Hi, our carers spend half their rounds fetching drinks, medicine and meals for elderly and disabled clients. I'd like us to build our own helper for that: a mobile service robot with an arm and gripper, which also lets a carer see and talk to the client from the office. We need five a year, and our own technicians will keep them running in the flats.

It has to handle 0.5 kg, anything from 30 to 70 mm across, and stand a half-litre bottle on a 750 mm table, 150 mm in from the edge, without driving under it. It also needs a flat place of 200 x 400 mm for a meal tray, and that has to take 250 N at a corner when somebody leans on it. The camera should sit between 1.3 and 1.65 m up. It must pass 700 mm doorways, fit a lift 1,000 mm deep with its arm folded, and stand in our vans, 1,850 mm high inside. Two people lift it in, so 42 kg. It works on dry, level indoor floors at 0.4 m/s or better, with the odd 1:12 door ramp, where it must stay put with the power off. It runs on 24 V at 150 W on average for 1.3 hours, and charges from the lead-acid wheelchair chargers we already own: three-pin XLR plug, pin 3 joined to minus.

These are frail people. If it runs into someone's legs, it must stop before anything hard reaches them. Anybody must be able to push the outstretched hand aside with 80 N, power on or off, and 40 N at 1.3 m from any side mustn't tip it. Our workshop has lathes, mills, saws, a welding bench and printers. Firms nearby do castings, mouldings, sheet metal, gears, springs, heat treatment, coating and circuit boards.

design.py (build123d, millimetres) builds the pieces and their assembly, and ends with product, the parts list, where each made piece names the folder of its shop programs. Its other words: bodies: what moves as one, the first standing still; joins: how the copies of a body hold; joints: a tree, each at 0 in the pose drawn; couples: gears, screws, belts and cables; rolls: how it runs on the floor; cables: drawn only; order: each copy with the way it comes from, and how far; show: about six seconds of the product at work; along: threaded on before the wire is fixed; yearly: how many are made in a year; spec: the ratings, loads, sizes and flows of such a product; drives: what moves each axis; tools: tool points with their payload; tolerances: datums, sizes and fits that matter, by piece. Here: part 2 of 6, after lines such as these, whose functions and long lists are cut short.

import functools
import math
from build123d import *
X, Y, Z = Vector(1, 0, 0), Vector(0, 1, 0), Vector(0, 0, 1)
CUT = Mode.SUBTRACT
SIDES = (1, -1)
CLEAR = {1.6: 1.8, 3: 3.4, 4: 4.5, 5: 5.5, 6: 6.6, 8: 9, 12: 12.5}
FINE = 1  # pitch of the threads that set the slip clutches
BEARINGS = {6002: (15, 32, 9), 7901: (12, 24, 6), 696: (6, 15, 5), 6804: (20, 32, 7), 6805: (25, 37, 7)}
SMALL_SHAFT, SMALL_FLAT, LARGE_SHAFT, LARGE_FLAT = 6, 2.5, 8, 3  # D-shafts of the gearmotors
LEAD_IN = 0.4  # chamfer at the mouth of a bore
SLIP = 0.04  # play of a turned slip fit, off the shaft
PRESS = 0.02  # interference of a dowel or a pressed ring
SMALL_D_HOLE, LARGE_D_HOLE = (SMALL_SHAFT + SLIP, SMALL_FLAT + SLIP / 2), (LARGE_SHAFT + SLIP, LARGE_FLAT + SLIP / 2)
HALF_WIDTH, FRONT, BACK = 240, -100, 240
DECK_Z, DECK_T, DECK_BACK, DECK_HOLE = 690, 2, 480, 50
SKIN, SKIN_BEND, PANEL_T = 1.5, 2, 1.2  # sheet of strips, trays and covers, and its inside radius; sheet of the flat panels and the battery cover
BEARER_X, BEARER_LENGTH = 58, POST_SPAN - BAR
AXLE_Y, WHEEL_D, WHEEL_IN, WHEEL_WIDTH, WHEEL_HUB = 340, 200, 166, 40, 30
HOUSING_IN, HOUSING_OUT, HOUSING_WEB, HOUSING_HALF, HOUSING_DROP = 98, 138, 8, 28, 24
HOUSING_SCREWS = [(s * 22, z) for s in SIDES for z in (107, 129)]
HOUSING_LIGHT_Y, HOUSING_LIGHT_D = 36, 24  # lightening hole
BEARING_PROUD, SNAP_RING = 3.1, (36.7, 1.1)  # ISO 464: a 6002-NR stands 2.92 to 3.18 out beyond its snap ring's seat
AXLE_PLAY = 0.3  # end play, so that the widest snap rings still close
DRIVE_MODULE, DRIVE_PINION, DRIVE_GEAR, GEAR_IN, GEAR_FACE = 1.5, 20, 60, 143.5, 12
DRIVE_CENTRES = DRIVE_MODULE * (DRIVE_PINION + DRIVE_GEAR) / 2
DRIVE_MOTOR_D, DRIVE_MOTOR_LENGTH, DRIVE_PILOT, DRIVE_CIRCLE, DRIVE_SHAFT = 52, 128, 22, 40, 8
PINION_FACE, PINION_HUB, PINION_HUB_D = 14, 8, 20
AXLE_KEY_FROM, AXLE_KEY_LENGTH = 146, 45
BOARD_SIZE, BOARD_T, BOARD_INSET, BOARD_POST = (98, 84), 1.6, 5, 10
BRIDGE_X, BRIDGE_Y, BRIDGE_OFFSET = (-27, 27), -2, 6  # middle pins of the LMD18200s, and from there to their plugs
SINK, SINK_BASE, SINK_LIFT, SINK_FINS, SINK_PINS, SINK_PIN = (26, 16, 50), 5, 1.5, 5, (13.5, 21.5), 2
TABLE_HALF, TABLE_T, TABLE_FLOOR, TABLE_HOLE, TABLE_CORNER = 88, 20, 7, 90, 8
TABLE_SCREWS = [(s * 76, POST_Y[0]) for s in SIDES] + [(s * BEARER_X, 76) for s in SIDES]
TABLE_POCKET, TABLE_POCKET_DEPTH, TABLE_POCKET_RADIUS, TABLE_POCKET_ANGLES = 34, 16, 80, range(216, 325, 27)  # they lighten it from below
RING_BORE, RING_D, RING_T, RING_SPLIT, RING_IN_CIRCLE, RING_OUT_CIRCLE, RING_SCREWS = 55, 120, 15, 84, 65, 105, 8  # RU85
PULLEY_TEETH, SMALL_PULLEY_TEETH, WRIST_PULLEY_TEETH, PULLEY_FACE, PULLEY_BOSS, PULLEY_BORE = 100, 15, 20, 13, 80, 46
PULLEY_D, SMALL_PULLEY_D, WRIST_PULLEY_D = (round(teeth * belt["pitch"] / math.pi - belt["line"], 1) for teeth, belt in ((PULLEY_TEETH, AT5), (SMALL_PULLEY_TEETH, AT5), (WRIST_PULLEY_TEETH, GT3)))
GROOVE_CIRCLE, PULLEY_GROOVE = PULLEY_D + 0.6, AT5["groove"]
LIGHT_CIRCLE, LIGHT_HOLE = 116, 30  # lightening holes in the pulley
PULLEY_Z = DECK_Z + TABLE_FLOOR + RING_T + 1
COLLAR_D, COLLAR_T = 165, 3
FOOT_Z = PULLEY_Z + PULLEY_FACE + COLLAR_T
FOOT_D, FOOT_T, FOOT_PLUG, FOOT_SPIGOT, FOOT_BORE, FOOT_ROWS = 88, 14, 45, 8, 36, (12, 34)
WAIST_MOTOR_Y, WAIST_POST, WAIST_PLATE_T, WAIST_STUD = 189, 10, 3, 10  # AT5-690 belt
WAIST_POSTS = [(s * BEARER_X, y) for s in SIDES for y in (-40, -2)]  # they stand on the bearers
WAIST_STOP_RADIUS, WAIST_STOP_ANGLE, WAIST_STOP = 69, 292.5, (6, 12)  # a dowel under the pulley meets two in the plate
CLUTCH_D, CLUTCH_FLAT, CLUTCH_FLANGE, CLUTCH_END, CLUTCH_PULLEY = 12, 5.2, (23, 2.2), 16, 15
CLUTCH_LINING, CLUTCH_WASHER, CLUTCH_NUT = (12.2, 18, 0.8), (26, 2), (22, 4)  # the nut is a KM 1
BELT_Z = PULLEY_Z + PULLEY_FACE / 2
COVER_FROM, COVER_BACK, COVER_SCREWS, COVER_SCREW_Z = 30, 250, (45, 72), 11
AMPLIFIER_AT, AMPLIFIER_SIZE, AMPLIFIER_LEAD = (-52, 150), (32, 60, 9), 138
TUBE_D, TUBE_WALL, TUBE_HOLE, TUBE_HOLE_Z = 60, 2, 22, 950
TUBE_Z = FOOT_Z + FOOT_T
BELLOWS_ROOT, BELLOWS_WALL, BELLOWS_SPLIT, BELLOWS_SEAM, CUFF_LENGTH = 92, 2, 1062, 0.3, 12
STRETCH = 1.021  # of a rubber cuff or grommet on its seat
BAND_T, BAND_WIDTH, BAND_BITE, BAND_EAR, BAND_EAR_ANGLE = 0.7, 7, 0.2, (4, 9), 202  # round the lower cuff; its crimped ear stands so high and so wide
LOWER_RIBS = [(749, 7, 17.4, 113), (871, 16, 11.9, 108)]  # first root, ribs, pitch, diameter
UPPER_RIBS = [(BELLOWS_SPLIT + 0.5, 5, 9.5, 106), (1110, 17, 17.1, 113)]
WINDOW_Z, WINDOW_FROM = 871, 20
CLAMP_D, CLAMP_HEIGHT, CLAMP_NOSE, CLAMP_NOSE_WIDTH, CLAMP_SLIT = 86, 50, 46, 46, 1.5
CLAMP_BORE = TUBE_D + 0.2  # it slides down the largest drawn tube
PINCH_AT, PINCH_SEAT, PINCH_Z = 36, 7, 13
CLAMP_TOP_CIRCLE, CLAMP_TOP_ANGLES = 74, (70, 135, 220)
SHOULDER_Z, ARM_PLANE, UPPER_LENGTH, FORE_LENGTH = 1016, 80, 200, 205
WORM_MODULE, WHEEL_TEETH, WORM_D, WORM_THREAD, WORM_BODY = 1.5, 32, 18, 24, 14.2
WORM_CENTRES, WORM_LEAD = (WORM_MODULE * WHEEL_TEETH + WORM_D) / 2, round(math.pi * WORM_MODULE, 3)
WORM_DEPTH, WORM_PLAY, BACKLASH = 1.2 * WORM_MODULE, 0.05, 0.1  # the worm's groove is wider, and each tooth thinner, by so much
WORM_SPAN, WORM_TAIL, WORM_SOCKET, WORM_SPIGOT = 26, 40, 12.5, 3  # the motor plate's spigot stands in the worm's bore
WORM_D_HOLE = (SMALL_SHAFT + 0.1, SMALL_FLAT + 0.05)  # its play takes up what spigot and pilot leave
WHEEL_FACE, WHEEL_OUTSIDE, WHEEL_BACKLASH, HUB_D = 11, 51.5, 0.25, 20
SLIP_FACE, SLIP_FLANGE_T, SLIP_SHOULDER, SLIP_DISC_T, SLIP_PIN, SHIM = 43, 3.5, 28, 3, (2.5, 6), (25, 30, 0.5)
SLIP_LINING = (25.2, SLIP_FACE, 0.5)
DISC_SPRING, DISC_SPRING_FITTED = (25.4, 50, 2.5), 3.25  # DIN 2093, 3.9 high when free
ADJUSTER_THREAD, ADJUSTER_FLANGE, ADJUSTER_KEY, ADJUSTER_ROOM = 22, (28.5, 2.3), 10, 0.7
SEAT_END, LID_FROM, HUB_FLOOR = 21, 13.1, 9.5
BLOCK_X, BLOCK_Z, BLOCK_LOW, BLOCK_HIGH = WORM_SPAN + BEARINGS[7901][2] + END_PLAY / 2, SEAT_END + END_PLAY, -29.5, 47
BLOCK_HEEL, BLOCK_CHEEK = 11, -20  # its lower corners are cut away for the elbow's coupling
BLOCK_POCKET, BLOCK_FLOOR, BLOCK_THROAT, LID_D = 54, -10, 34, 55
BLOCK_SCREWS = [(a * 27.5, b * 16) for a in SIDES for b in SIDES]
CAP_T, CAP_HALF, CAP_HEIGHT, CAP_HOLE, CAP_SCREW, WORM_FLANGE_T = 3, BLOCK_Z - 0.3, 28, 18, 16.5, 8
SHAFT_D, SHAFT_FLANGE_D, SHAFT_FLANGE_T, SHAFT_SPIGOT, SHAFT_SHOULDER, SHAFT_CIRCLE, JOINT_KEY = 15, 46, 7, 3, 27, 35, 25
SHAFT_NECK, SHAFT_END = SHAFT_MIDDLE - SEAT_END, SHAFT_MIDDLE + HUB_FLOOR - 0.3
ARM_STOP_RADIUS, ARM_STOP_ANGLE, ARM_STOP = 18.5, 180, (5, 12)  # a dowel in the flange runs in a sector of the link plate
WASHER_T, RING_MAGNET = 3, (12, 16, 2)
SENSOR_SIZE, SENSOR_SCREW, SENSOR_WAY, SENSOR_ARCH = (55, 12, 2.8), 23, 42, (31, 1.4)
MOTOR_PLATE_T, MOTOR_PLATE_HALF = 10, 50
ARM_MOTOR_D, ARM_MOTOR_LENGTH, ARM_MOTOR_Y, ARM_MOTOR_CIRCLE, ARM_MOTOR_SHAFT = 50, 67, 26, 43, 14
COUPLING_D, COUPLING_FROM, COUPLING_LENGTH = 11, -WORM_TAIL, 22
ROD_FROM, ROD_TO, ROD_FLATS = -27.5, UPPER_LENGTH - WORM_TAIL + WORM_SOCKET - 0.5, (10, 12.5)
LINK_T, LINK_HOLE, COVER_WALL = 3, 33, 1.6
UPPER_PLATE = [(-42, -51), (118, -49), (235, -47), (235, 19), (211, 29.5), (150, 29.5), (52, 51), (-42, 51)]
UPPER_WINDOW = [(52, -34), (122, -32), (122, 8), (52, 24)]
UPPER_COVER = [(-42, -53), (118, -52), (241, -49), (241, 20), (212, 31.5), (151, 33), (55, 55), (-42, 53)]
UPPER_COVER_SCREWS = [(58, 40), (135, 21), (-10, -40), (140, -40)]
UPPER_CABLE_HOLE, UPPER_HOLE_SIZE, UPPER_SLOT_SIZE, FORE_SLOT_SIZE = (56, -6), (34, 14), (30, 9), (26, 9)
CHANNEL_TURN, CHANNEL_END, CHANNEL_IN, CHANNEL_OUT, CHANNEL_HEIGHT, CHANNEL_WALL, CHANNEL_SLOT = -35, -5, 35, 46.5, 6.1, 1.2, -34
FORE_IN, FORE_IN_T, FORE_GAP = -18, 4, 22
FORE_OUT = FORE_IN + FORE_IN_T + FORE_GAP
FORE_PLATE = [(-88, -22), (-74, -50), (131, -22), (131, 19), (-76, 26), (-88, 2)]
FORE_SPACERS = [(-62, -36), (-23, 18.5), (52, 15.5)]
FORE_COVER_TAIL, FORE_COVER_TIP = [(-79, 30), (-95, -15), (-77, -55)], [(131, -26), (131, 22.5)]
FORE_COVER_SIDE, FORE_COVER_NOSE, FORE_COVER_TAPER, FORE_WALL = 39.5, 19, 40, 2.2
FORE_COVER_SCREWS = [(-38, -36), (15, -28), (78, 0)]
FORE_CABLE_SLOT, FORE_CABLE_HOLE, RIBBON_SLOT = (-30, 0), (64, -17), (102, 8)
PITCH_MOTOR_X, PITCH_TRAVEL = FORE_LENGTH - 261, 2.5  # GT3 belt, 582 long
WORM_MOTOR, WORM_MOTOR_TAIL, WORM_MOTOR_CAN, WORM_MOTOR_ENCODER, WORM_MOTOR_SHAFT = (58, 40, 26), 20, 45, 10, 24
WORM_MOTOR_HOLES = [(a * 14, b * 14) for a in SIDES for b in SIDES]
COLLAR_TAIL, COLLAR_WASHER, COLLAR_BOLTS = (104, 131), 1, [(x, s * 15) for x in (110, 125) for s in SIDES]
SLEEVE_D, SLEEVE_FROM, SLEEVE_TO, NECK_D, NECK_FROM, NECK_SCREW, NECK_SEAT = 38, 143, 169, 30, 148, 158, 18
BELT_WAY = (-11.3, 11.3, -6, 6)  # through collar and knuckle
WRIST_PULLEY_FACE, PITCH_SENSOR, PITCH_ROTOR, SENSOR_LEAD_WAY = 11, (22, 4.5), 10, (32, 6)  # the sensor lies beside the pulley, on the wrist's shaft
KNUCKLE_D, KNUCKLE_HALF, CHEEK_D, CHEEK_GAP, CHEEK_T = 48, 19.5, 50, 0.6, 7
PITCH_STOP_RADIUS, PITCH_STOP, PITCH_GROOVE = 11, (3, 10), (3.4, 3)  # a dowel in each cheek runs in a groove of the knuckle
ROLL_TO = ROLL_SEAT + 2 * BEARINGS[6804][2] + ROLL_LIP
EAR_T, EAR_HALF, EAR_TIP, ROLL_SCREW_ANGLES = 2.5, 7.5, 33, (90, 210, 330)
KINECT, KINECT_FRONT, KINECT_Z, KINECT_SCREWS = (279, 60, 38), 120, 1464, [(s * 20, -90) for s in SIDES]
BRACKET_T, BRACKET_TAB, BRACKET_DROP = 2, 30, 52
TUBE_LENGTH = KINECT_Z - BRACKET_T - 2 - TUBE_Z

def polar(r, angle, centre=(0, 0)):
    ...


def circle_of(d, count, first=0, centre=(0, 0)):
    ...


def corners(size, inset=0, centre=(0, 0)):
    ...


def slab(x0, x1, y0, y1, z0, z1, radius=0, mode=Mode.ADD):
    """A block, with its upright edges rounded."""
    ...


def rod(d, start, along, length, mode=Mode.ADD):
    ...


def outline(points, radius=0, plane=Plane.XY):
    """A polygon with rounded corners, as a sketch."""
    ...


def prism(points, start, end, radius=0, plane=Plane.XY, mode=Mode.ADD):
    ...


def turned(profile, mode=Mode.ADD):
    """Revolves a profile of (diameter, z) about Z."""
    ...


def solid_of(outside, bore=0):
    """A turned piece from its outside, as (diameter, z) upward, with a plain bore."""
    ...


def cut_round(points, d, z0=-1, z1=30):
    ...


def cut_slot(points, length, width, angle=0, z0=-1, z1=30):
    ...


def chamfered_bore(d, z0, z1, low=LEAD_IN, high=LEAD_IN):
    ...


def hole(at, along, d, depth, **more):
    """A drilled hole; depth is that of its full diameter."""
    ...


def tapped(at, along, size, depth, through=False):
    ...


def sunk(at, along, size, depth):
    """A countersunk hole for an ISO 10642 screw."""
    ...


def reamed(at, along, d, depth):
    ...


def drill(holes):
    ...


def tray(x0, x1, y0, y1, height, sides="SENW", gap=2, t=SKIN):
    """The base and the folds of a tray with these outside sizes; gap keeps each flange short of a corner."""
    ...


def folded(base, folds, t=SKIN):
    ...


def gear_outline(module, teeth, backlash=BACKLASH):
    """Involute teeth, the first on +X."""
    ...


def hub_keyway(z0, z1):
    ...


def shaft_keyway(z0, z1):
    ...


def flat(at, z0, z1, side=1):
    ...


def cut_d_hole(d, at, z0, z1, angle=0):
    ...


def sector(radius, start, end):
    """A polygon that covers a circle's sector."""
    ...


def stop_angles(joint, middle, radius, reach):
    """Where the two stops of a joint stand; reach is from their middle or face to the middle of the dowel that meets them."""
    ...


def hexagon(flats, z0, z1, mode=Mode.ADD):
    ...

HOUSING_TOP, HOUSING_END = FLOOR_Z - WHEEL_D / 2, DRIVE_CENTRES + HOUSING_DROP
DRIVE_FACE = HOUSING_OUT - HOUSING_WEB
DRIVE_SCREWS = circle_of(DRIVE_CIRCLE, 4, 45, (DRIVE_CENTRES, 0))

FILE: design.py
HOUSING_TAPPED = [tapped((x, HOUSING_TOP, z), -Y, 5, 13) for x, z in HOUSING_SCREWS]
HOUSING_SUNK = [sunk((x, y, HOUSING_OUT), -Z, 4, HOUSING_WEB) for x, y in DRIVE_SCREWS]
HOUSING_OUTLINE = [(-HOUSING_HALF, -HOUSING_DROP), (HOUSING_END, -HOUSING_DROP), (HOUSING_END, HOUSING_DROP), (HOUSING_HALF, HOUSING_TOP), (-HOUSING_HALF, HOUSING_TOP)]


def make_axle_housing():
    with BuildPart() as housing:
        prism(HOUSING_OUTLINE, HOUSING_IN, HOUSING_OUT, 3)
        slab(HOUSING_HALF, HOUSING_END, -HOUSING_DROP, HOUSING_TOP, HOUSING_IN, DRIVE_FACE, mode=CUT)
        chamfered_bore(BEARINGS[6002][1], HOUSING_IN, HOUSING_OUT)
        cut_round([(DRIVE_CENTRES, 0)], DRIVE_PILOT, DRIVE_FACE, HOUSING_OUT)
        cut_round([(0, HOUSING_LIGHT_Y)], HOUSING_LIGHT_D, HOUSING_IN, HOUSING_OUT)
        drill(HOUSING_TAPPED + HOUSING_SUNK)
    return housing.part


AXLE_ENDS = (HOUSING_IN - BEARING_PROUD - AXLE_PLAY / 2, HOUSING_OUT + BEARING_PROUD + AXLE_PLAY / 2)  # the bearings' outer faces
AXLE_SEATS = (AXLE_ENDS[0] + BEARINGS[6002][2], AXLE_ENDS[1] - BEARINGS[6002][2])
AXLE_FROM, AXLE_TO, AXLE_MIDDLE = AXLE_ENDS[0] + 0.3, WHEEL_IN + WHEEL_HUB - 0.3, 19
END_THREAD = 12
AXLE_OUTSIDE = [(SHAFT_D - 1, AXLE_FROM), (SHAFT_D, AXLE_FROM + 0.5), (SHAFT_D, AXLE_SEATS[0]), (AXLE_MIDDLE, AXLE_SEATS[0]), (AXLE_MIDDLE, AXLE_SEATS[1]),
                (SHAFT_D, AXLE_SEATS[1]), (SHAFT_D, AXLE_TO - 0.5), (SHAFT_D - 1, AXLE_TO)]
AXLE_TAPPED = [tapped((0, 0, AXLE_FROM), Z, 4, END_THREAD), tapped((0, 0, AXLE_TO), -Z, 4, END_THREAD)]


def make_axle():
    with BuildPart() as axle:
        solid_of(AXLE_OUTSIDE)
        shaft_keyway(AXLE_KEY_FROM, AXLE_KEY_FROM + AXLE_KEY_LENGTH)
        drill(AXLE_TAPPED)
    return axle.part


GEAR_FROM, GEAR_HUB_D = AXLE_ENDS[1], 30
HUB_BORE = SHAFT_D + 0.02
GEAR_BOSS_D = AXLE_MIDDLE  # it bears on the inner ring as the axle's shoulder does, and the keyway runs out through it
GEAR_HUB = [(GEAR_BOSS_D, GEAR_FROM), (GEAR_BOSS_D, GEAR_IN + 1), (GEAR_HUB_D, GEAR_IN + 1), (GEAR_HUB_D, WHEEL_IN)]


def make_axle_gear():
    with BuildPart() as gear:
        extrude(Pos(0, 0, GEAR_IN) * gear_outline(DRIVE_MODULE, DRIVE_GEAR), GEAR_FACE, dir=Z)
        solid_of(GEAR_HUB)
        chamfered_bore(HUB_BORE, GEAR_FROM, WHEEL_IN)
        hub_keyway(GEAR_FROM, WHEEL_IN)
    return gear.part


PINION_FROM = GEAR_IN + (GEAR_FACE - PINION_FACE) / 2
PINION_TO = PINION_FROM + PINION_FACE + PINION_HUB
PINION_BORE = DRIVE_SHAFT + 0.02
PINION_SCREW = [tapped((PINION_HUB_D / 2, 0, PINION_TO - PINION_HUB / 2), -X, 4, PINION_HUB_D / 2 - 3.3, True)]


def make_drive_pinion():
    with BuildPart() as pinion:
        extrude(Pos(0, 0, PINION_FROM) * gear_outline(DRIVE_MODULE, DRIVE_PINION), PINION_FACE, dir=Z)
        rod(PINION_HUB_D, (0, 0, PINION_FROM), Z, PINION_FACE + PINION_HUB)
        chamfered_bore(PINION_BORE, PINION_FROM, PINION_TO)
        drill(PINION_SCREW)
    return pinion.part


WASHER_HOLE = sunk((0, 0, WASHER_T), -Z, 4, WASHER_T)


def make_end_washer():
    with BuildPart() as washer:
        rod(HUB_D, (0, 0, 0), Z, WASHER_T)
        drill([WASHER_HOLE])
    return washer.part


SINK_HOLES = [(x, BRIDGE_Y + y) for x in BRIDGE_X for y in SINK_PINS]


def make_driver_board():
    with BuildPart() as board:
        slab(-BOARD_SIZE[0] / 2, BOARD_SIZE[0] / 2, -BOARD_SIZE[1] / 2, BOARD_SIZE[1] / 2, 0, BOARD_T)
        cut_round(corners(BOARD_SIZE, BOARD_INSET), 3.2)
        cut_round(SINK_HOLES, SINK_PIN + 0.2)
    return board.part


# ---------------------------------------------------------------- Waist and column
TABLE_SIDE_HOLES = [tapped((s * TABLE_HALF, y, COVER_SCREW_Z), -s * X, 4, 9) for s in SIDES for y in COVER_SCREWS]
TABLE_RING_HOLES = [tapped((x, y, TABLE_FLOOR), -Z, 5, TABLE_FLOOR, True) for x, y in circle_of(RING_OUT_CIRCLE, RING_SCREWS, 22.5)]
TABLE_SEAT, TABLE_SEAT_D = TABLE_T - 5, 11  # the counterbores of its screws
TABLE_THROUGH = [hole((x, y, TABLE_SEAT), -Z, CLEAR[6], TABLE_SEAT + 0.5) for x, y in TABLE_SCREWS]
TABLE_POCKETS = [polar(TABLE_POCKET_RADIUS, a) for a in TABLE_POCKET_ANGLES]
WAIST_STOP_PROUD = PULLEY_Z - DECK_Z - TABLE_T - 0.3
WAIST_STOP_DEPTH = WAIST_STOP[1] - WAIST_STOP_PROUD
TABLE_STOPS = [polar(WAIST_STOP_RADIUS, a) for a in stop_angles("waist", WAIST_STOP_ANGLE, WAIST_STOP_RADIUS, WAIST_STOP[0])]
TABLE_STOP_HOLES = [reamed((x, y, TABLE_T), -Z, WAIST_STOP[0] - PRESS, WAIST_STOP_DEPTH) for x, y in TABLE_STOPS]


def make_turntable_plate():
    with BuildPart() as plate:
        slab(-TABLE_HALF, TABLE_HALF, FRONT, TABLE_HALF, 0, TABLE_T, TABLE_CORNER)
        chamfered_bore(RING_D, TABLE_FLOOR, TABLE_T, 0)
        cut_round([(0, 0)], TABLE_HOLE)
        cut_round(TABLE_SCREWS, TABLE_SEAT_D, TABLE_SEAT, TABLE_T)
        cut_round(TABLE_POCKETS, TABLE_POCKET, 0, TABLE_POCKET_DEPTH)
        drill(TABLE_THROUGH + TABLE_SIDE_HOLES + TABLE_RING_HOLES + TABLE_STOP_HOLES)
    return plate.part


FOOT_SCREWS = circle_of(RING_IN_CIRCLE, RING_SCREWS, 22.5)
PULLEY_PILOT = RING_BORE - SLIP
PULLEY_OUTSIDE = [(PULLEY_PILOT - 1, -4), (PULLEY_PILOT, -3.5), (PULLEY_PILOT, -1), (PULLEY_BOSS, -1), (PULLEY_BOSS, 0), (PULLEY_D, 0), (PULLEY_D, PULLEY_FACE)]
LIGHT_HOLES = circle_of(LIGHT_CIRCLE, 8)
PULLEY_STOP_HOLE = reamed((*polar(WAIST_STOP_RADIUS, WAIST_STOP_ANGLE), 0), Z, WAIST_STOP[0] - PRESS, PULLEY_FACE)


def make_waist_pulley():
    with BuildPart() as pulley:
        solid_of(PULLEY_OUTSIDE)
        cut_round(circle_of(GROOVE_CIRCLE, PULLEY_TEETH), PULLEY_GROOVE)
        chamfered_bore(PULLEY_BORE, PULLEY_OUTSIDE[0][1], PULLEY_FACE, 0)
        cut_round(FOOT_SCREWS, CLEAR[5], -5)
        cut_round(LIGHT_HOLES, LIGHT_HOLE)
        drill([PULLEY_STOP_HOLE])
    return pulley.part


def make_pulley_flange():
    with BuildPart() as flange:
        rod(COLLAR_D, (0, 0, 0), Z, COLLAR_T)
        cut_round([(0, 0)], PULLEY_BORE + 0.4)
        cut_round(FOOT_SCREWS, CLEAR[5])
    return flange.part


PLUG_D, FOOT_SEAT, FOOT_SEAT_D = TUBE_D - 2 * TUBE_WALL - 0.3, FOOT_T - 5.5, 9
TUBE_SCREWS = [(Vector(polar(1, a)), z) for z in FOOT_ROWS for a in (90, 210, 330)]
FOOT_TAPPED = [tapped(way * PLUG_D / 2 + Z * (FOOT_T + z), -way, 5, (PLUG_D - FOOT_BORE) / 2, True) for way, z in TUBE_SCREWS]
FOOT_TOP, FOOT_PILOT = FOOT_T + FOOT_PLUG, PULLEY_BORE - 2 * SLIP
FOOT_OUTSIDE = [(FOOT_PILOT - 1, -FOOT_SPIGOT), (FOOT_PILOT, 0.5 - FOOT_SPIGOT), (FOOT_PILOT, 0), (FOOT_D, 0), (FOOT_D, FOOT_T - 1), (FOOT_D - 2, FOOT_T),
                (PLUG_D, FOOT_T), (PLUG_D, FOOT_TOP - 1), (PLUG_D - 2, FOOT_TOP)]


def make_column_foot():
    with BuildPart() as foot:
        solid_of(FOOT_OUTSIDE, FOOT_BORE)
        cut_round(FOOT_SCREWS, CLEAR[5], 0, FOOT_T)
        cut_round(FOOT_SCREWS, FOOT_SEAT_D, FOOT_SEAT, FOOT_T)
        drill(FOOT_TAPPED)
    return foot.part


TUBE_HOLES = [hole(way * TUBE_D / 2 + Z * z, -way, CLEAR[5], TUBE_WALL + 1) for way, z in TUBE_SCREWS] + [hole((-TUBE_D / 2, 0, TUBE_HOLE_Z - TUBE_Z), X, TUBE_HOLE, 8)]


def make_column_tube():
    with BuildPart() as tube:
        turned([(TUBE_D - 2 * TUBE_WALL, 0), (TUBE_D, 0), (TUBE_D, TUBE_LENGTH), (TUBE_D - 2 * TUBE_WALL, TUBE_LENGTH)])
        drill(TUBE_HOLES)
    return tube.part


SHAFT_SCREWS = circle_of(SHAFT_CIRCLE, 4, 45)
NOSE_TAPPED = [tapped((-CLAMP_NOSE, y, z), X, 4, 9) for y, z in SHAFT_SCREWS]
PINCH_TAPPED = [tapped((CLAMP_SLIT / 2, -PINCH_AT, s * PINCH_Z), X, 5, 27, True) for s in SIDES]
CLAMP_TOP_HOLES = [polar(CLAMP_TOP_CIRCLE / 2, a) for a in CLAMP_TOP_ANGLES]
CLAMP_TAPPED = [tapped((x, y, CLAMP_HEIGHT / 2), -Z, 5, 10) for x, y in CLAMP_TOP_HOLES]
PINCH_SEAT_D, NOSE_POCKET = 9, SHAFT_SPIGOT + 0.5


def clamp_outline():
    with BuildSketch() as sketch:
        Circle(CLAMP_D / 2)
        Polygon((-CLAMP_NOSE, CLAMP_NOSE_WIDTH / 2), (-CLAMP_NOSE, -CLAMP_NOSE_WIDTH / 2), polar(CLAMP_D / 2, 245), polar(CLAMP_D / 2, 115), align=None)
    return sketch.sketch


def make_column_clamp():
    half = CLAMP_HEIGHT / 2
    with BuildPart() as clamp:
        extrude(clamp_outline(), half, both=True)
        chamfered_bore(CLAMP_BORE, -half, half)
        slab(-CLAMP_SLIT / 2, CLAMP_SLIT / 2, -CLAMP_D, 0, -half, half, mode=CUT)
        rod(HUB_D, (-CLAMP_NOSE, 0, 0), X, NOSE_POCKET, CUT)
        for side in SIDES:
            rod(CLEAR[5], (0, -PINCH_AT, side * PINCH_Z), -X, PINCH_SEAT + 1, CUT)
        with BuildSketch(Plane.YZ.offset(-PINCH_SEAT)):
            with Locations(*[(-PINCH_AT - 6, s * PINCH_Z) for s in SIDES]):
                SlotCenterToCenter(12, PINCH_SEAT_D)
        extrude(amount=-CLAMP_NOSE, mode=CUT)
        drill(NOSE_TAPPED + PINCH_TAPPED + CLAMP_TAPPED)
    return clamp.part


def make_waist_motor_plate():
    with BuildPart() as plate:
        slab(-BEARER_X - 8, BEARER_X + 8, -50, WORM_MOTOR_TAIL + 2, 0, WAIST_PLATE_T, 5)
        cut_round([(0, 0)], LARGE_SHAFT + 3)
        cut_round(WORM_MOTOR_HOLES, CLEAR[4])
        cut_slot(WAIST_POSTS, CLEAR[4] + 5, CLEAR[4], 90)  # slots tension the belt
    return plate.part


# The clutch's z runs from its pulley's middle toward its nut; the pulley turns on the sleeve when it slips
CLUTCH_FACE = CLUTCH_PULLEY / 2 + CLUTCH_LINING[2]
CLUTCH_FROM, CLUTCH_BARREL, CLUTCH_SPRING_Z = -CLUTCH_FACE - CLUTCH_FLANGE[1], CLUTCH_D - SLIP, CLUTCH_FACE + CLUTCH_WASHER[1]
CLUTCH_OUTSIDE = [(CLUTCH_FLANGE[0], CLUTCH_FROM), (CLUTCH_FLANGE[0], -CLUTCH_FACE), (CLUTCH_BARREL, -CLUTCH_FACE), (CLUTCH_BARREL, CLUTCH_END - LEAD_IN), (CLUTCH_BARREL - 2 * LEAD_IN, CLUTCH_END)]
CLUTCH_FLAT_FROM, CLUTCH_MOUTH = CLUTCH_PULLEY / 2, (LARGE_SHAFT + 0.2, 2)


def make_clutch_sleeve():  # its D-bore drives, and retaining compound keeps it on the shaft
    with BuildPart() as sleeve:
        solid_of(CLUTCH_OUTSIDE)
        cut_d_hole(*LARGE_D_HOLE, CLUTCH_FROM, CLUTCH_END)
        rod(CLUTCH_MOUTH[0], (0, 0, CLUTCH_FROM), Z, CLUTCH_MOUTH[1], CUT)
        flat(CLUTCH_FLAT, CLUTCH_FLAT_FROM, CLUTCH_END)
    return sleeve.part


def make_clutch_washer():  # it turns with the sleeve, so that a slipping pulley can't undo the nut
    with BuildPart() as washer:
        rod(CLUTCH_WASHER[0], (0, 0, 0), Z, CLUTCH_WASHER[1])
        cut_d_hole(CLUTCH_D + 0.2, CLUTCH_FLAT + 0.12, 0, CLUTCH_WASHER[1])
    return washer.part


COVER_TOP = BELT_Z - CLUTCH_FROM + 1 + SKIN  # it clears the clutch
COVER_HALF, COVER_HEIGHT = TABLE_HALF + SKIN + 0.1, COVER_TOP - DECK_Z
COVER_BASE, COVER_FOLDS = tray(-COVER_HALF, COVER_HALF, COVER_FROM, COVER_BACK, COVER_HEIGHT - 0.5, "ENW")
COVER_HOLES = [hole((s * COVER_HALF, y, COVER_HEIGHT - COVER_SCREW_Z), -s * X, CLEAR[4], SKIN + 0.5) for s in SIDES for y in COVER_SCREWS]
AMPLIFIER_SCREWS = [(AMPLIFIER_AT[0], AMPLIFIER_AT[1] + s * 22) for s in SIDES]


def make_belt_cover():
    with BuildPart() as cover:
        folded(COVER_BASE, COVER_FOLDS)
        cut_round([(0, 0)], COLLAR_D + 3, 0, SKIN)
        cut_round([(-x, y) for x, y in AMPLIFIER_SCREWS], CLEAR[3])
        cut_round([(-AMPLIFIER_AT[0], AMPLIFIER_LEAD)], 8)
        drill(COVER_HOLES)
    return cover.part


def rib_line(runs):
    """The outside of a bellows, as (diameter, z)."""
    return [p for start, ribs, pitch, crest in runs for k in range(ribs)
            for p in ((BELLOWS_ROOT, start + (k + 0.04) * pitch), (crest, start + (k + 0.45) * pitch), (crest, start + (k + 0.55) * pitch), (BELLOWS_ROOT, start + (k + 0.96) * pitch))]


def make_lower_bellows():
    outside = [(BELLOWS_ROOT, FOOT_Z), *rib_line(LOWER_RIBS), (BELLOWS_ROOT, BELLOWS_SPLIT)]
    cuff = [(FOOT_D, FOOT_Z + CUFF_LENGTH + 2), (FOOT_D - 4 * BAND_BITE, FOOT_Z + CUFF_LENGTH), (FOOT_D - 4 * BAND_BITE, FOOT_Z)]
    with BuildPart() as bellows:
        turned(outside + [(d - 2 * BELLOWS_WALL, z) for d, z in outside[:0:-1]] + cuff)
        slab(-80, -WINDOW_FROM, -80, 80, WINDOW_Z, BELLOWS_SPLIT + 1, mode=CUT)  # the window for the shoulder
    return bellows.part


def make_band_clamp():
    inside, (high, wide) = BELLOWS_ROOT / 2 - BAND_BITE, BAND_EAR
    with BuildPart() as band:
        slab(0, inside + high, -wide / 2, wide / 2, 0, BAND_WIDTH, 2)
        slab(0, inside + high - BAND_T, BAND_T - wide / 2, wide / 2 - BAND_T, 0, BAND_WIDTH, 2 - BAND_T, CUT)
        rod(2 * (inside + BAND_T), (0, 0, 0), Z, BAND_WIDTH)
        cut_round([(0, 0)], 2 * inside)
    return band.part


def make_upper_bellows():
    top = KINECT_Z - BRACKET_T - CLAMP_HEIGHT
    outside = [(BELLOWS_ROOT, BELLOWS_SPLIT), *rib_line(UPPER_RIBS)]
    seam = [(d / 2 + BELLOWS_SEAM, z) for d, z in outside[1:-1]] + [(d / 2 - BELLOWS_WALL / 2, z) for d, z in outside[-2:0:-1]]  # the mould's parting line
    with BuildPart() as bellows:
        turned(outside + [(TUBE_D + 4, top - 9), (TUBE_D + 4, top), (TUBE_D / STRETCH, top), (TUBE_D / STRETCH, top - 10.5)] + [(d - 2 * BELLOWS_WALL, z) for d, z in outside[:-1][::-1]])
        for side in SIDES:
            prism([(side * r, z) for r, z in seam], -0.5, 0.5, plane=Plane.XZ)
    return bellows.part


# ---------------------------------------------------------------- Shoulder and elbow: one worm drive, built twice
# z runs along the joint, from the shaft's flange to the lid
HUB_JOURNAL, HUB_SEAT, HUB_BEARING = BEARINGS[6805]
NEAR_BEARING = HUB_BEARING - SEAT_END  # its inner face
BLOCK_SIDE = [(BLOCK_HEEL, BLOCK_LOW), (BLOCK_X, BLOCK_CHEEK), (BLOCK_X, BLOCK_HIGH)]
BLOCK_OUTLINE = BLOCK_SIDE + [(-x, y) for x, y in BLOCK_SIDE[::-1]]
BLOCK_TAPPED = [tapped((x, y, s * BLOCK_Z), -s * Z, 4, 8.5) for s in SIDES for x, y in BLOCK_SCREWS]
CAP_SCREWS = [(s * CAP_SCREW, 0) for s in SIDES]
TIE_HOLES = [hole((s * BLOCK_X, WORM_CENTRES, z), -s * X, CLEAR[4], BLOCK_X + 0.5) for s in SIDES for z, _ in CAP_SCREWS]


def make_gear_block():  # closed by its lid and sealed bearings, and filled with grease
    with BuildPart() as block:
        prism(BLOCK_OUTLINE, -BLOCK_Z, BLOCK_Z)
        turned([(0, -BLOCK_Z), (HUB_SEAT + 2 * LEAD_IN, -BLOCK_Z), (HUB_SEAT, LEAD_IN - BLOCK_Z), (HUB_SEAT, NEAR_BEARING), (BLOCK_THROAT, NEAR_BEARING), (BLOCK_THROAT, BLOCK_FLOOR),
                (BLOCK_POCKET, BLOCK_FLOOR), (BLOCK_POCKET, LID_FROM), (0, LID_FROM)], CUT)
        chamfered_bore(LID_D, LID_FROM, BLOCK_Z, 0)
        rod(BEARINGS[7901][1], (-BLOCK_X, WORM_CENTRES, 0), X, 2 * BLOCK_X, CUT)
        chamfer(block.edges().filter_by(GeomType.CIRCLE).filter_by(lambda e: abs(e.center().X) > BLOCK_X - 0.01), LEAD_IN)
        drill(BLOCK_TAPPED + TIE_HOLES)
    return block.part


LID_OUTSIDE = [(LID_D - 2 * LEAD_IN, LID_FROM), (LID_D + PRESS, LID_FROM + LEAD_IN), (LID_D + PRESS, BLOCK_Z)]
LID_INSIDE = [(HUB_SEAT, BLOCK_Z), (HUB_SEAT, LID_FROM + LEAD_IN), (HUB_SEAT + 2 * LEAD_IN, LID_FROM)]
LID_TAPPED = [tapped((s * SENSOR_SCREW, 0, BLOCK_Z), -Z, 3, BLOCK_Z - LID_FROM, True) for s in SIDES]


def make_gear_lid():  # the far bearing floats in it, and follows the slip hub's plug
    with BuildPart() as lid:
        turned(LID_OUTSIDE + LID_INSIDE)
        drill(LID_TAPPED)
    return lid.part


WORM_TIP, WORM_ROOT, WORM_JOURNAL = WORM_D + 2 * WORM_MODULE, WORM_D - 2 * WORM_DEPTH, BEARINGS[7901][0]
WORM_ROOT_GAP = round(WORM_LEAD / 2 + WORM_PLAY - 2 * WORM_DEPTH * math.tan(math.radians(20)), 1)
WORM_NOSE = WORM_SPAN + BEARINGS[7901][2]
WORM_PILOT_HOLE = hole((0, 0, -WORM_TAIL), Z, 2 * SMALL_FLAT, WORM_SOCKET + 2)
WORM_REAR = WORM_SPAN - WORM_SPIGOT  # the rear bearing's shoulder
WORM_PILOT = BEARINGS[7901][1] - 0.02

WORM_OUTSIDE = [(WORM_JOURNAL - 1, -WORM_TAIL), (WORM_JOURNAL, 0.5 - WORM_TAIL), (WORM_JOURNAL, -WORM_REAR), (WORM_BODY, -WORM_REAR), (WORM_BODY, -WORM_THREAD / 2),
                (WORM_TIP, -WORM_THREAD / 2), (WORM_TIP, WORM_THREAD / 2), (WORM_BODY, WORM_THREAD / 2), (WORM_BODY, WORM_SPAN), (WORM_JOURNAL, WORM_SPAN),
                (WORM_JOURNAL, WORM_NOSE - 0.5), (WORM_JOURNAL - 1, WORM_NOSE)]


def make_worm():  # its D-socket slides on the drive, so that its own bearings take the thrust
    deep = (WORM_TIP - WORM_ROOT) / 2 + 0.3
    mouth = WORM_ROOT_GAP / 2 + deep * math.tan(math.radians(20))
    groove = outline([(WORM_ROOT / 2, -WORM_ROOT_GAP / 2), (WORM_ROOT / 2 + deep, -mouth), (WORM_ROOT / 2 + deep, mouth), (WORM_ROOT / 2, WORM_ROOT_GAP / 2)], plane=Plane.XZ)
    one_turn = Solid.sweep(groove.face(), Wire(Edge.make_helix(WORM_LEAD, WORM_LEAD, WORM_D / 2)), is_frenet=True)
    with BuildPart() as worm:
        solid_of(WORM_OUTSIDE)
        for turn in range(-3, 3):
            add(Pos(0, 0, turn * WORM_LEAD) * one_turn, mode=CUT)
        drill([WORM_PILOT_HOLE])
        cut_d_hole(*WORM_D_HOLE, -WORM_TAIL, WORM_SOCKET - WORM_TAIL)
    return worm.part


DISC_FROM = WHEEL_FACE / 2 + SLIP_LINING[2]
DISC_TO = DISC_FROM + SLIP_DISC_T
SHIM_Z = DISC_TO + DISC_SPRING_FITTED
FAR_BEARING = SHIM_Z + SHIM[2]  # its inner face
ADJUSTER_SEAT = FAR_BEARING + HUB_BEARING
ADJUSTER_FROM, ADJUSTER_TO, HUB_END = HUB_FLOOR + WASHER_T + ADJUSTER_ROOM, ADJUSTER_SEAT + ADJUSTER_FLANGE[1], ADJUSTER_SEAT - ADJUSTER_ROOM
HUB_FROM, HUB_BACK, SLIP_PIN_Z, SLIP_PIN_PROUD = 0.2 - SEAT_END, -DISC_FROM - SLIP_FLANGE_T, DISC_FROM + SLIP_DISC_T / 2, 2
HUB_RECESS, HUB_THREAD_TO = ADJUSTER_THREAD - FINE, ADJUSTER_FROM - 2 * FINE
HUB_OUTSIDE = [(HUB_JOURNAL - 1, HUB_FROM), (HUB_JOURNAL, HUB_FROM + 0.5), (HUB_JOURNAL, NEAR_BEARING), (SLIP_SHOULDER, NEAR_BEARING), (SLIP_SHOULDER, HUB_BACK), (SLIP_FACE, HUB_BACK),
               (SLIP_FACE, -DISC_FROM), (HUB_JOURNAL, -DISC_FROM), (HUB_JOURNAL, HUB_END - 0.3), (HUB_JOURNAL - 0.6, HUB_END)]
HUB_PIN_HOLES = [reamed((0, s * HUB_JOURNAL / 2, SLIP_PIN_Z), -s * Y, SLIP_PIN[0] - PRESS, (HUB_JOURNAL - SHAFT_D) / 2) for s in SIDES]


def make_slip_hub():
    with BuildPart() as hub:
        solid_of(HUB_OUTSIDE)
        chamfered_bore(HUB_BORE, HUB_FROM, HUB_END)
        cut_round([(0, 0)], HUB_RECESS, HUB_FLOOR, HUB_END)
        cut_round([(0, 0)], ADJUSTER_THREAD, HUB_THREAD_TO, HUB_END)
        hub_keyway(HUB_FROM, HUB_FLOOR)
        drill(HUB_PIN_HOLES)
    return hub.part


ADJUSTER_NECK, ADJUSTER_RELIEF, MAGNET_SEAT = ADJUSTER_THREAD - 1.3 * FINE, (ADJUSTER_SEAT - 1.5 * FINE, ADJUSTER_SEAT), RING_MAGNET[1] + 0.1
ADJUSTER_OUTSIDE = [(ADJUSTER_THREAD - 1, ADJUSTER_FROM), (ADJUSTER_THREAD, ADJUSTER_FROM + 0.5), (ADJUSTER_THREAD, ADJUSTER_RELIEF[0]), *[(ADJUSTER_NECK, z) for z in ADJUSTER_RELIEF],
                    (ADJUSTER_FLANGE[0], ADJUSTER_SEAT), (ADJUSTER_FLANGE[0], ADJUSTER_TO)]


def make_adjusting_plug():  # it sets the slip torque through the far bearing's inner ring, and is set with thread lock; the end screw passes its socket
    with BuildPart() as plug:
        solid_of(ADJUSTER_OUTSIDE)
        hexagon(ADJUSTER_KEY + 0.1, ADJUSTER_FROM, ADJUSTER_TO, CUT)
        cut_round([(0, 0)], MAGNET_SEAT, ADJUSTER_TO - RING_MAGNET[2], ADJUSTER_TO)
    return plug.part


DISC_OUTSIDE = [(SLIP_FACE, DISC_FROM), (DISC_SPRING[1], DISC_TO - 1.2), (DISC_SPRING[1], DISC_TO)]  # it slopes clear of the worm
DISC_BORE, DISC_WAY, DISC_WAY_TO = HUB_JOURNAL + 0.1, SLIP_PIN[0] + 0.1, HUB_JOURNAL / 2 + SLIP_PIN_PROUD + 0.5


def make_slip_disc():
    with BuildPart() as disc:
        solid_of(DISC_OUTSIDE, DISC_BORE)
        slab(-DISC_WAY_TO, DISC_WAY_TO, -DISC_WAY / 2, DISC_WAY / 2, DISC_FROM, DISC_TO, mode=CUT)
    return disc.part


SHAFT_SEAT, SHAFT_SEAT_D, SHAFT_PILOT = SHAFT_FLANGE_T - 4, 7.6, HUB_D - SLIP
JOINT_KEY_Z = (SHAFT_NECK + SHAFT_END) / 2
SHAFT_OUTSIDE = [(SHAFT_PILOT - 1, -SHAFT_SPIGOT), (SHAFT_PILOT, 0.5 - SHAFT_SPIGOT), (SHAFT_PILOT, 0), (SHAFT_FLANGE_D, 0), (SHAFT_FLANGE_D, SHAFT_FLANGE_T),
                 (SHAFT_SHOULDER, SHAFT_FLANGE_T), (SHAFT_SHOULDER, SHAFT_NECK), (SHAFT_D, SHAFT_NECK), (SHAFT_D, SHAFT_END - 0.5), (SHAFT_D - 1, SHAFT_END)]
SHAFT_TAPPED = tapped((0, 0, SHAFT_END), -Z, 4, END_THREAD)
SHAFT_STOP_HOLE = reamed((*polar(ARM_STOP_RADIUS, ARM_STOP_ANGLE), 0), Z, ARM_STOP[0] - PRESS, SHAFT_FLANGE_T)


def make_joint_shaft():  # its key sits tight in a closed keyway before the arm goes on
    with BuildPart() as shaft:
        solid_of(SHAFT_OUTSIDE)
        shaft_keyway(JOINT_KEY_Z - JOINT_KEY / 2, JOINT_KEY_Z + JOINT_KEY / 2)
        cut_round(SHAFT_SCREWS, CLEAR[4], 0, SHAFT_FLANGE_T)
        cut_round(SHAFT_SCREWS, SHAFT_SEAT_D, SHAFT_SEAT, SHAFT_FLANGE_T)
        drill([SHAFT_TAPPED, SHAFT_STOP_HOLE])
    return shaft.part


def cap_outline(thick):
    slab(-CAP_HALF, CAP_HALF, -CAP_HEIGHT / 2, CAP_HEIGHT / 2, 0, thick, 2)


def make_worm_cap():  # two long screws tie it through the block to the motor plate or the worm flange
    with BuildPart() as cap:
        cap_outline(CAP_T)
        cut_round([(0, 0)], CAP_HOLE)
        cut_round(CAP_SCREWS, CLEAR[4])
    return cap.part


def worm_spigot(y, z):
    """It centres its plate in the worm's bore, and bears on the rear bearing's outer ring."""
    with BuildPart() as spigot:
        rod(WORM_PILOT, (0, y, z), Z, WORM_SPIGOT)
        chamfer(spigot.edges().group_by(Axis.Z)[-1], 0.3)
    return spigot.part


def tie_taps(y, thick):
    return [tapped((x, y, thick), -Z, 4, thick, True) for x, _ in CAP_SCREWS]


def make_worm_flange():
    spigot = worm_spigot(0, WORM_FLANGE_T)
    with BuildPart() as flange:
        cap_outline(WORM_FLANGE_T)
        add(spigot)
        cut_round([(0, 0)], CAP_HOLE)
        drill(tie_taps(0, WORM_FLANGE_T))
    return flange.part


ARM_MOTOR_SCREWS = [p for s in SIDES for p in circle_of(ARM_MOTOR_CIRCLE, 4, 45, (0, s * ARM_MOTOR_Y))]
MOTOR_PLATE_SUNK = [sunk((x, y, MOTOR_PLATE_T), -Z, 4, MOTOR_PLATE_T) for x, y in ARM_MOTOR_SCREWS]


def make_motor_plate():  # its spigot and the shoulder motor's pilot hole are cut in one set-up
    spigot = worm_spigot(WORM_CENTRES, MOTOR_PLATE_T)
    with BuildPart() as plate:
        slab(-CAP_HALF, CAP_HALF, -MOTOR_PLATE_HALF, MOTOR_PLATE_HALF, 0, MOTOR_PLATE_T)
        add(spigot)
        for side in SIDES:
            with Locations((0, side * WORM_CENTRES, 0)):
                Cone(CAP_HOLE / 2 + 0.3, CAP_HOLE / 2, 0.3, align=(Align.CENTER, Align.CENTER, Align.MIN), mode=CUT)
        cut_round([(0, s * WORM_CENTRES) for s in SIDES], CAP_HOLE)
        drill(MOTOR_PLATE_SUNK + tie_taps(WORM_CENTRES, MOTOR_PLATE_T))
    return plate.part


def make_elbow_rod():
    with BuildPart() as shaft:
        rod(SMALL_SHAFT, (0, 0, ROD_FROM), Z, ROD_TO - ROD_FROM)
        flat(SMALL_FLAT, ROD_FROM, ROD_FROM + ROD_FLATS[0])
        flat(SMALL_FLAT, ROD_TO - ROD_FLATS[1], ROD_TO)
    return shaft.part


def make_coupling():
    with BuildPart() as sleeve:
        rod(COUPLING_D, (0, 0, 0), Z, COUPLING_LENGTH)
        cut_d_hole(*SMALL_D_HOLE, 0, COUPLING_LENGTH)
    return sleeve.part


# ---------------------------------------------------------------- Upper arm and forearm
LINK_SCREWS = BLOCK_SCREWS + [(UPPER_LENGTH + x, -y) for x, y in BLOCK_SCREWS]
INNER_LINK_HOLES = [sunk((x, y, 0), Z, 4, LINK_T) for x, y in LINK_SCREWS]
OUTER_LINK_HOLES = [sunk((x, y, LINK_T), -Z, 4, LINK_T) for x, y in LINK_SCREWS] + [tapped((x, y, LINK_T), -Z, 3, LINK_T, True) for x, y in UPPER_COVER_SCREWS]


CHANNEL = Pos(UPPER_LENGTH, 0) * Rot(0, 0, CHANNEL_TURN)
CHANNEL_MIDDLE = UPPER_SLOT_SIZE[1] / 2 - CHANNEL_OUT
UPPER_CABLE_SLOT = tuple((CHANNEL * Pos(CHANNEL_SLOT, CHANNEL_MIDDLE)).position)[:2]


def upper_link(stop_x, stop_span, sensor_x, sensor_way):
    """A link plate has the stop of one joint, and the room for the other's sensor and its lead."""
    prism(UPPER_PLATE, 0, LINK_T, 2)
    cut_round([(0, 0), (UPPER_LENGTH, 0)], LINK_HOLE)
    with BuildSketch(Plane.XY.shift_origin((stop_x, 0, 0))) as way:
        Circle(ARM_STOP_RADIUS + ARM_STOP[0] / 2 + 0.5)
        Polygon(*sector(ARM_STOP_RADIUS, *stop_span), align=None, mode=Mode.INTERSECT)
    extrude(way.sketch, LINK_T, mode=CUT)
    length, width, _ = SENSOR_SIZE
    slab(sensor_x - sensor_way * (length + 1) / 2, sensor_x + sensor_way * SENSOR_WAY, -(width + 1) / 2, (width + 1) / 2, 0, LINK_T, 1, CUT)


def make_upper_inner_plate():
    low, high = stop_angles("shoulder", -ARM_STOP_ANGLE, ARM_STOP_RADIUS, ARM_STOP[0] / 2)
    with BuildPart() as plate:
        upper_link(0, (-high, -low), UPPER_LENGTH, -1)
        cut_slot([UPPER_CABLE_HOLE], *UPPER_HOLE_SIZE)
        drill(INNER_LINK_HOLES)
    return plate.part


def make_upper_outer_plate():
    with BuildPart() as plate:
        upper_link(UPPER_LENGTH, stop_angles("elbow", ARM_STOP_ANGLE, ARM_STOP_RADIUS, ARM_STOP[0] / 2), 0, 1)
        prism(UPPER_WINDOW, 0, LINK_T, 8, mode=CUT)
        cut_slot([UPPER_CABLE_SLOT], *[size + 3 for size in UPPER_SLOT_SIZE], CHANNEL_TURN)  # the cables bear on the cover's nylon edge
        drill(OUTER_LINK_HOLES)
    return plate.part


def inset(points, by):
    """A counter-clockwise polygon, moved inward all round."""
    moved = []
    for before, here, after in zip(points[-1:] + points, points, points[1:] + points[:1]):
        a, b = (Z.cross(Vector(q) - Vector(p)).normalized() for p, q in ((before, here), (here, after)))
        moved.append(tuple(Vector(here) + (a + b) * by / (1 + a.dot(b)))[:2])
    return moved


LINK_OUT = BLOCK_Z + LINK_T
UPPER_SIDE = LINK_OUT + COVER_WALL


def cable_channel():
    start, half, top = CHANNEL_SLOT - UPPER_SLOT_SIZE[0] / 2, UPPER_SLOT_SIZE[1] / 2, CHANNEL_HEIGHT + CHANNEL_WALL
    with BuildPart() as channel:
        turned([(2 * r, z) for r, z in ((CHANNEL_IN, 0), (CHANNEL_OUT + CHANNEL_WALL, 0), (CHANNEL_OUT + CHANNEL_WALL, top), (CHANNEL_IN, top))])
        prism(sector(CHANNEL_OUT, -90, CHANNEL_END), 0, top, mode=Mode.INTERSECT)
        slab(start - CHANNEL_WALL, 0, CHANNEL_MIDDLE - half - CHANNEL_WALL, CHANNEL_MIDDLE + half + CHANNEL_WALL, 0, top)
        slab(start, 0, CHANNEL_MIDDLE - half, CHANNEL_MIDDLE + half, 0, CHANNEL_HEIGHT, mode=CUT)
        cut_round([(0, 0)], 2 * CHANNEL_OUT, 0, CHANNEL_HEIGHT)
    return channel.part


def make_upper_arm_cover():
    room = [(x - 9 if x < 0 else x, y) for x, y in inset(UPPER_COVER, COVER_WALL)]
    channel = Pos(0, 0, UPPER_SIDE) * CHANNEL * cable_channel()
    with BuildPart() as cover:
        prism(UPPER_COVER, -LINK_OUT, UPPER_SIDE)
        fillet(cover.edges().group_by(Axis.Z)[-1].filter_by(lambda e: e.center().X > 0), 1.2)
        prism(room, -LINK_OUT, LINK_OUT, mode=CUT)
        cut_round([(UPPER_LENGTH, 0)], 2 * ARM_STOP_RADIUS + ARM_STOP[0] + 2)
        cut_round(UPPER_COVER_SCREWS, CLEAR[3])
        cut_slot([UPPER_CABLE_SLOT], UPPER_SLOT_SIZE[0] - 1, UPPER_SLOT_SIZE[1] - 1, CHANNEL_TURN)
        add(channel)
    return cover.part


PITCH_MOTOR_SCREWS = [(PITCH_MOTOR_X + x, y) for x, y in WORM_MOTOR_HOLES]
FORE_INNER_SUNK = [sunk((x, y, 0), Z, 4, FORE_IN_T) for x, y in FORE_SPACERS]
FORE_OUTER_SUNK = [sunk((x, y, LINK_T), -Z, 4, LINK_T) for x, y in FORE_SPACERS]
FORE_INNER_HOLES = ([reamed((0, 0, 0), Z, HUB_D, FORE_IN_T)] + [tapped((x, y, 0), Z, 4, FORE_IN_T, True) for x, y in SHAFT_SCREWS]
                    + [tapped((x, y, 0), Z, 3, FORE_IN_T, True) for x, y in COLLAR_BOLTS] + FORE_INNER_SUNK)
FORE_OUTER_HOLES = [tapped((x, y, LINK_T), -Z, 3, LINK_T, True) for x, y in FORE_COVER_SCREWS] + FORE_OUTER_SUNK


def make_forearm_inner_plate():
    with BuildPart() as plate:
        prism(FORE_PLATE, 0, FORE_IN_T, 2)
        cut_round(PITCH_MOTOR_SCREWS, 6)  # a key passes outside the belt to the screws that tension it
        cut_round([(PITCH_MOTOR_X, 0)], CLUTCH_WASHER[0] + 1)  # the clutch is closed and set through it
        cut_slot([FORE_CABLE_SLOT], *FORE_SLOT_SIZE, 90)
        drill(FORE_INNER_HOLES)
    return plate.part


def make_forearm_outer_plate():
    with BuildPart() as plate:
        prism(FORE_PLATE, 0, LINK_T, 2)
        cut_round([(PITCH_MOTOR_X, 0)], CLUTCH_FLANGE[0] + PITCH_TRAVEL + 1)
        cut_slot(PITCH_MOTOR_SCREWS, CLEAR[4] + PITCH_TRAVEL, CLEAR[4])  # slots tension the belt
        cut_round(COLLAR_BOLTS, CLEAR[3])
        cut_slot([FORE_CABLE_HOLE], 30, 9)
        drill(FORE_OUTER_HOLES)
    return plate.part


FORE_FACE = FORE_OUT + LINK_T
FORE_COVER_SEAT = FORE_FACE + 3


def forearm_form(wall):
    """The forearm's outer form, less a wall; it is open toward the upper arm and the wrist."""
    (top, apex, low), tip = FORE_COVER_TAIL, FORE_COVER_TIP
    with BuildPart() as form:
        with BuildSketch(Plane.XY.offset(FORE_IN)) as side:
            with BuildLine():
                ThreePointArc(top, apex, low)
                Polyline(low, *tip, top)
            make_face()
            fillet(side.vertices().filter_by(lambda v: v.X < 0), 5)
            if wall:
                offset(amount=-wall)
                with Locations((tip[0][0], (tip[0][1] + tip[1][1]) / 2)):
                    Rectangle(4 * wall, tip[1][1] - tip[0][1] - 2 * wall)
        extrude(amount=FORE_COVER_SIDE - wall - FORE_IN)
        prism([(FORE_COVER_TAPER, FORE_COVER_SIDE - wall), (tip[0][0], FORE_COVER_NOSE - wall), (tip[0][0] + 9, FORE_COVER_NOSE - wall), (tip[0][0] + 9, 50), (FORE_COVER_TAPER, 50)],
              -80, 80, plane=Plane.XZ, mode=CUT)
    return form.part


def make_forearm_cover():
    with BuildPart() as cover:
        add(forearm_form(0))
        add(forearm_form(FORE_WALL), mode=CUT)
        for x, y in FORE_COVER_SCREWS:  # wells for its screws
            with BuildPart(mode=Mode.PRIVATE) as well:
                rod(10, (x, y, FORE_FACE), Z, FORE_COVER_SIDE)
                add(forearm_form(FORE_WALL / 2), mode=Mode.INTERSECT)
            add(well.part)
        cut_round(FORE_COVER_SCREWS, CLEAR[3], 0, FORE_COVER_SEAT)
        cut_round(FORE_COVER_SCREWS, 6.6, FORE_COVER_SEAT, FORE_COVER_SIDE)
        cut_slot([RIBBON_SLOT], 20, 11, 0, FORE_FACE, FORE_COVER_SIDE)
    return cover.part


def make_wrist_collar():
    (start, end), low = COLLAR_TAIL, FORE_IN + FORE_IN_T
    with BuildPart() as collar:
        slab(start, end + 3, -19, 19, low, FORE_OUT)
        rod(SLEEVE_D - 6, (end + 0.5, 0, 0), X, SLEEVE_FROM - end)
        rod(SLEEVE_D, (SLEEVE_FROM, 0, 0), X, SLEEVE_TO - SLEEVE_FROM)
        chamfer(collar.edges().filter_by(GeomType.CIRCLE).filter_by(lambda e: e.radius > SLEEVE_D / 2 - 0.1), 1)
        slab(start, SLEEVE_TO, *BELT_WAY, mode=CUT)
        rod(NECK_D + 0.3, (NECK_FROM, 0, 0), X, SLEEVE_TO, CUT)
        cut_round(COLLAR_BOLTS, CLEAR[3], low)
        cut_round([(NECK_SCREW, 0)], 3.2, -SLEEVE_D)
        for side in SIDES:
            rod(6.5, (NECK_SCREW, 0, side * NECK_SEAT), side * Z, 3, CUT)
    return collar.part


# ---------------------------------------------------------------- Wrist
PITCH_BEARING = KNUCKLE_HALF - BEARINGS[696][2]
PITCH_SEAT = BEARINGS[696][1] - 0.05  # a press fit in nylon
PULLEY_ROOM = (-13, 12.5)
ROLL_MOTOR_FACE = ROLL_TO - EAR_T


def make_wrist_knuckle():
    neck, (width, depth) = NECK_FROM - FORE_LENGTH, PITCH_GROOVE
    low, high = stop_angles("wrist pitch", 0, PITCH_STOP_RADIUS, (PITCH_STOP[0] - width) / 2)
    with BuildPart() as knuckle:
        rod(KNUCKLE_D, (0, 0, -KNUCKLE_HALF), Z, 2 * KNUCKLE_HALF)
        chamfer(knuckle.edges().filter_by(GeomType.CIRCLE), 0.8)
        rod(NECK_D, (neck, 0, 0), X, -neck)
        chamfer(knuckle.edges().filter_by(GeomType.CIRCLE).sort_by(Axis.X)[0], 0.8)
        slab(neck, 0, *BELT_WAY, mode=CUT)
        cut_slot([(0, -20)], 65, 25, 90, *PULLEY_ROOM)  # pulley and sensor go in from below
        slab(-SENSOR_LEAD_WAY[0], 0, -SENSOR_LEAD_WAY[1] / 2, SENSOR_LEAD_WAY[1] / 2, 0, PULLEY_ROOM[1], mode=CUT)
        cut_round([(0, 0)], 11, -KNUCKLE_HALF)
        for side in SIDES:
            rod(PITCH_SEAT, (0, 0, side * PITCH_BEARING), side * Z, 6, CUT)
            with BuildSketch(Plane.XY.offset(side * KNUCKLE_HALF)):
                SlotArc(Edge.make_three_point_arc(*[polar(PITCH_STOP_RADIUS, a) for a in (low, 0, high)]), width)
            extrude(amount=depth, both=True, mode=CUT)
        cut_round([(NECK_SCREW - FORE_LENGTH, 0)], 2.3, -NECK_D)
    return knuckle.part
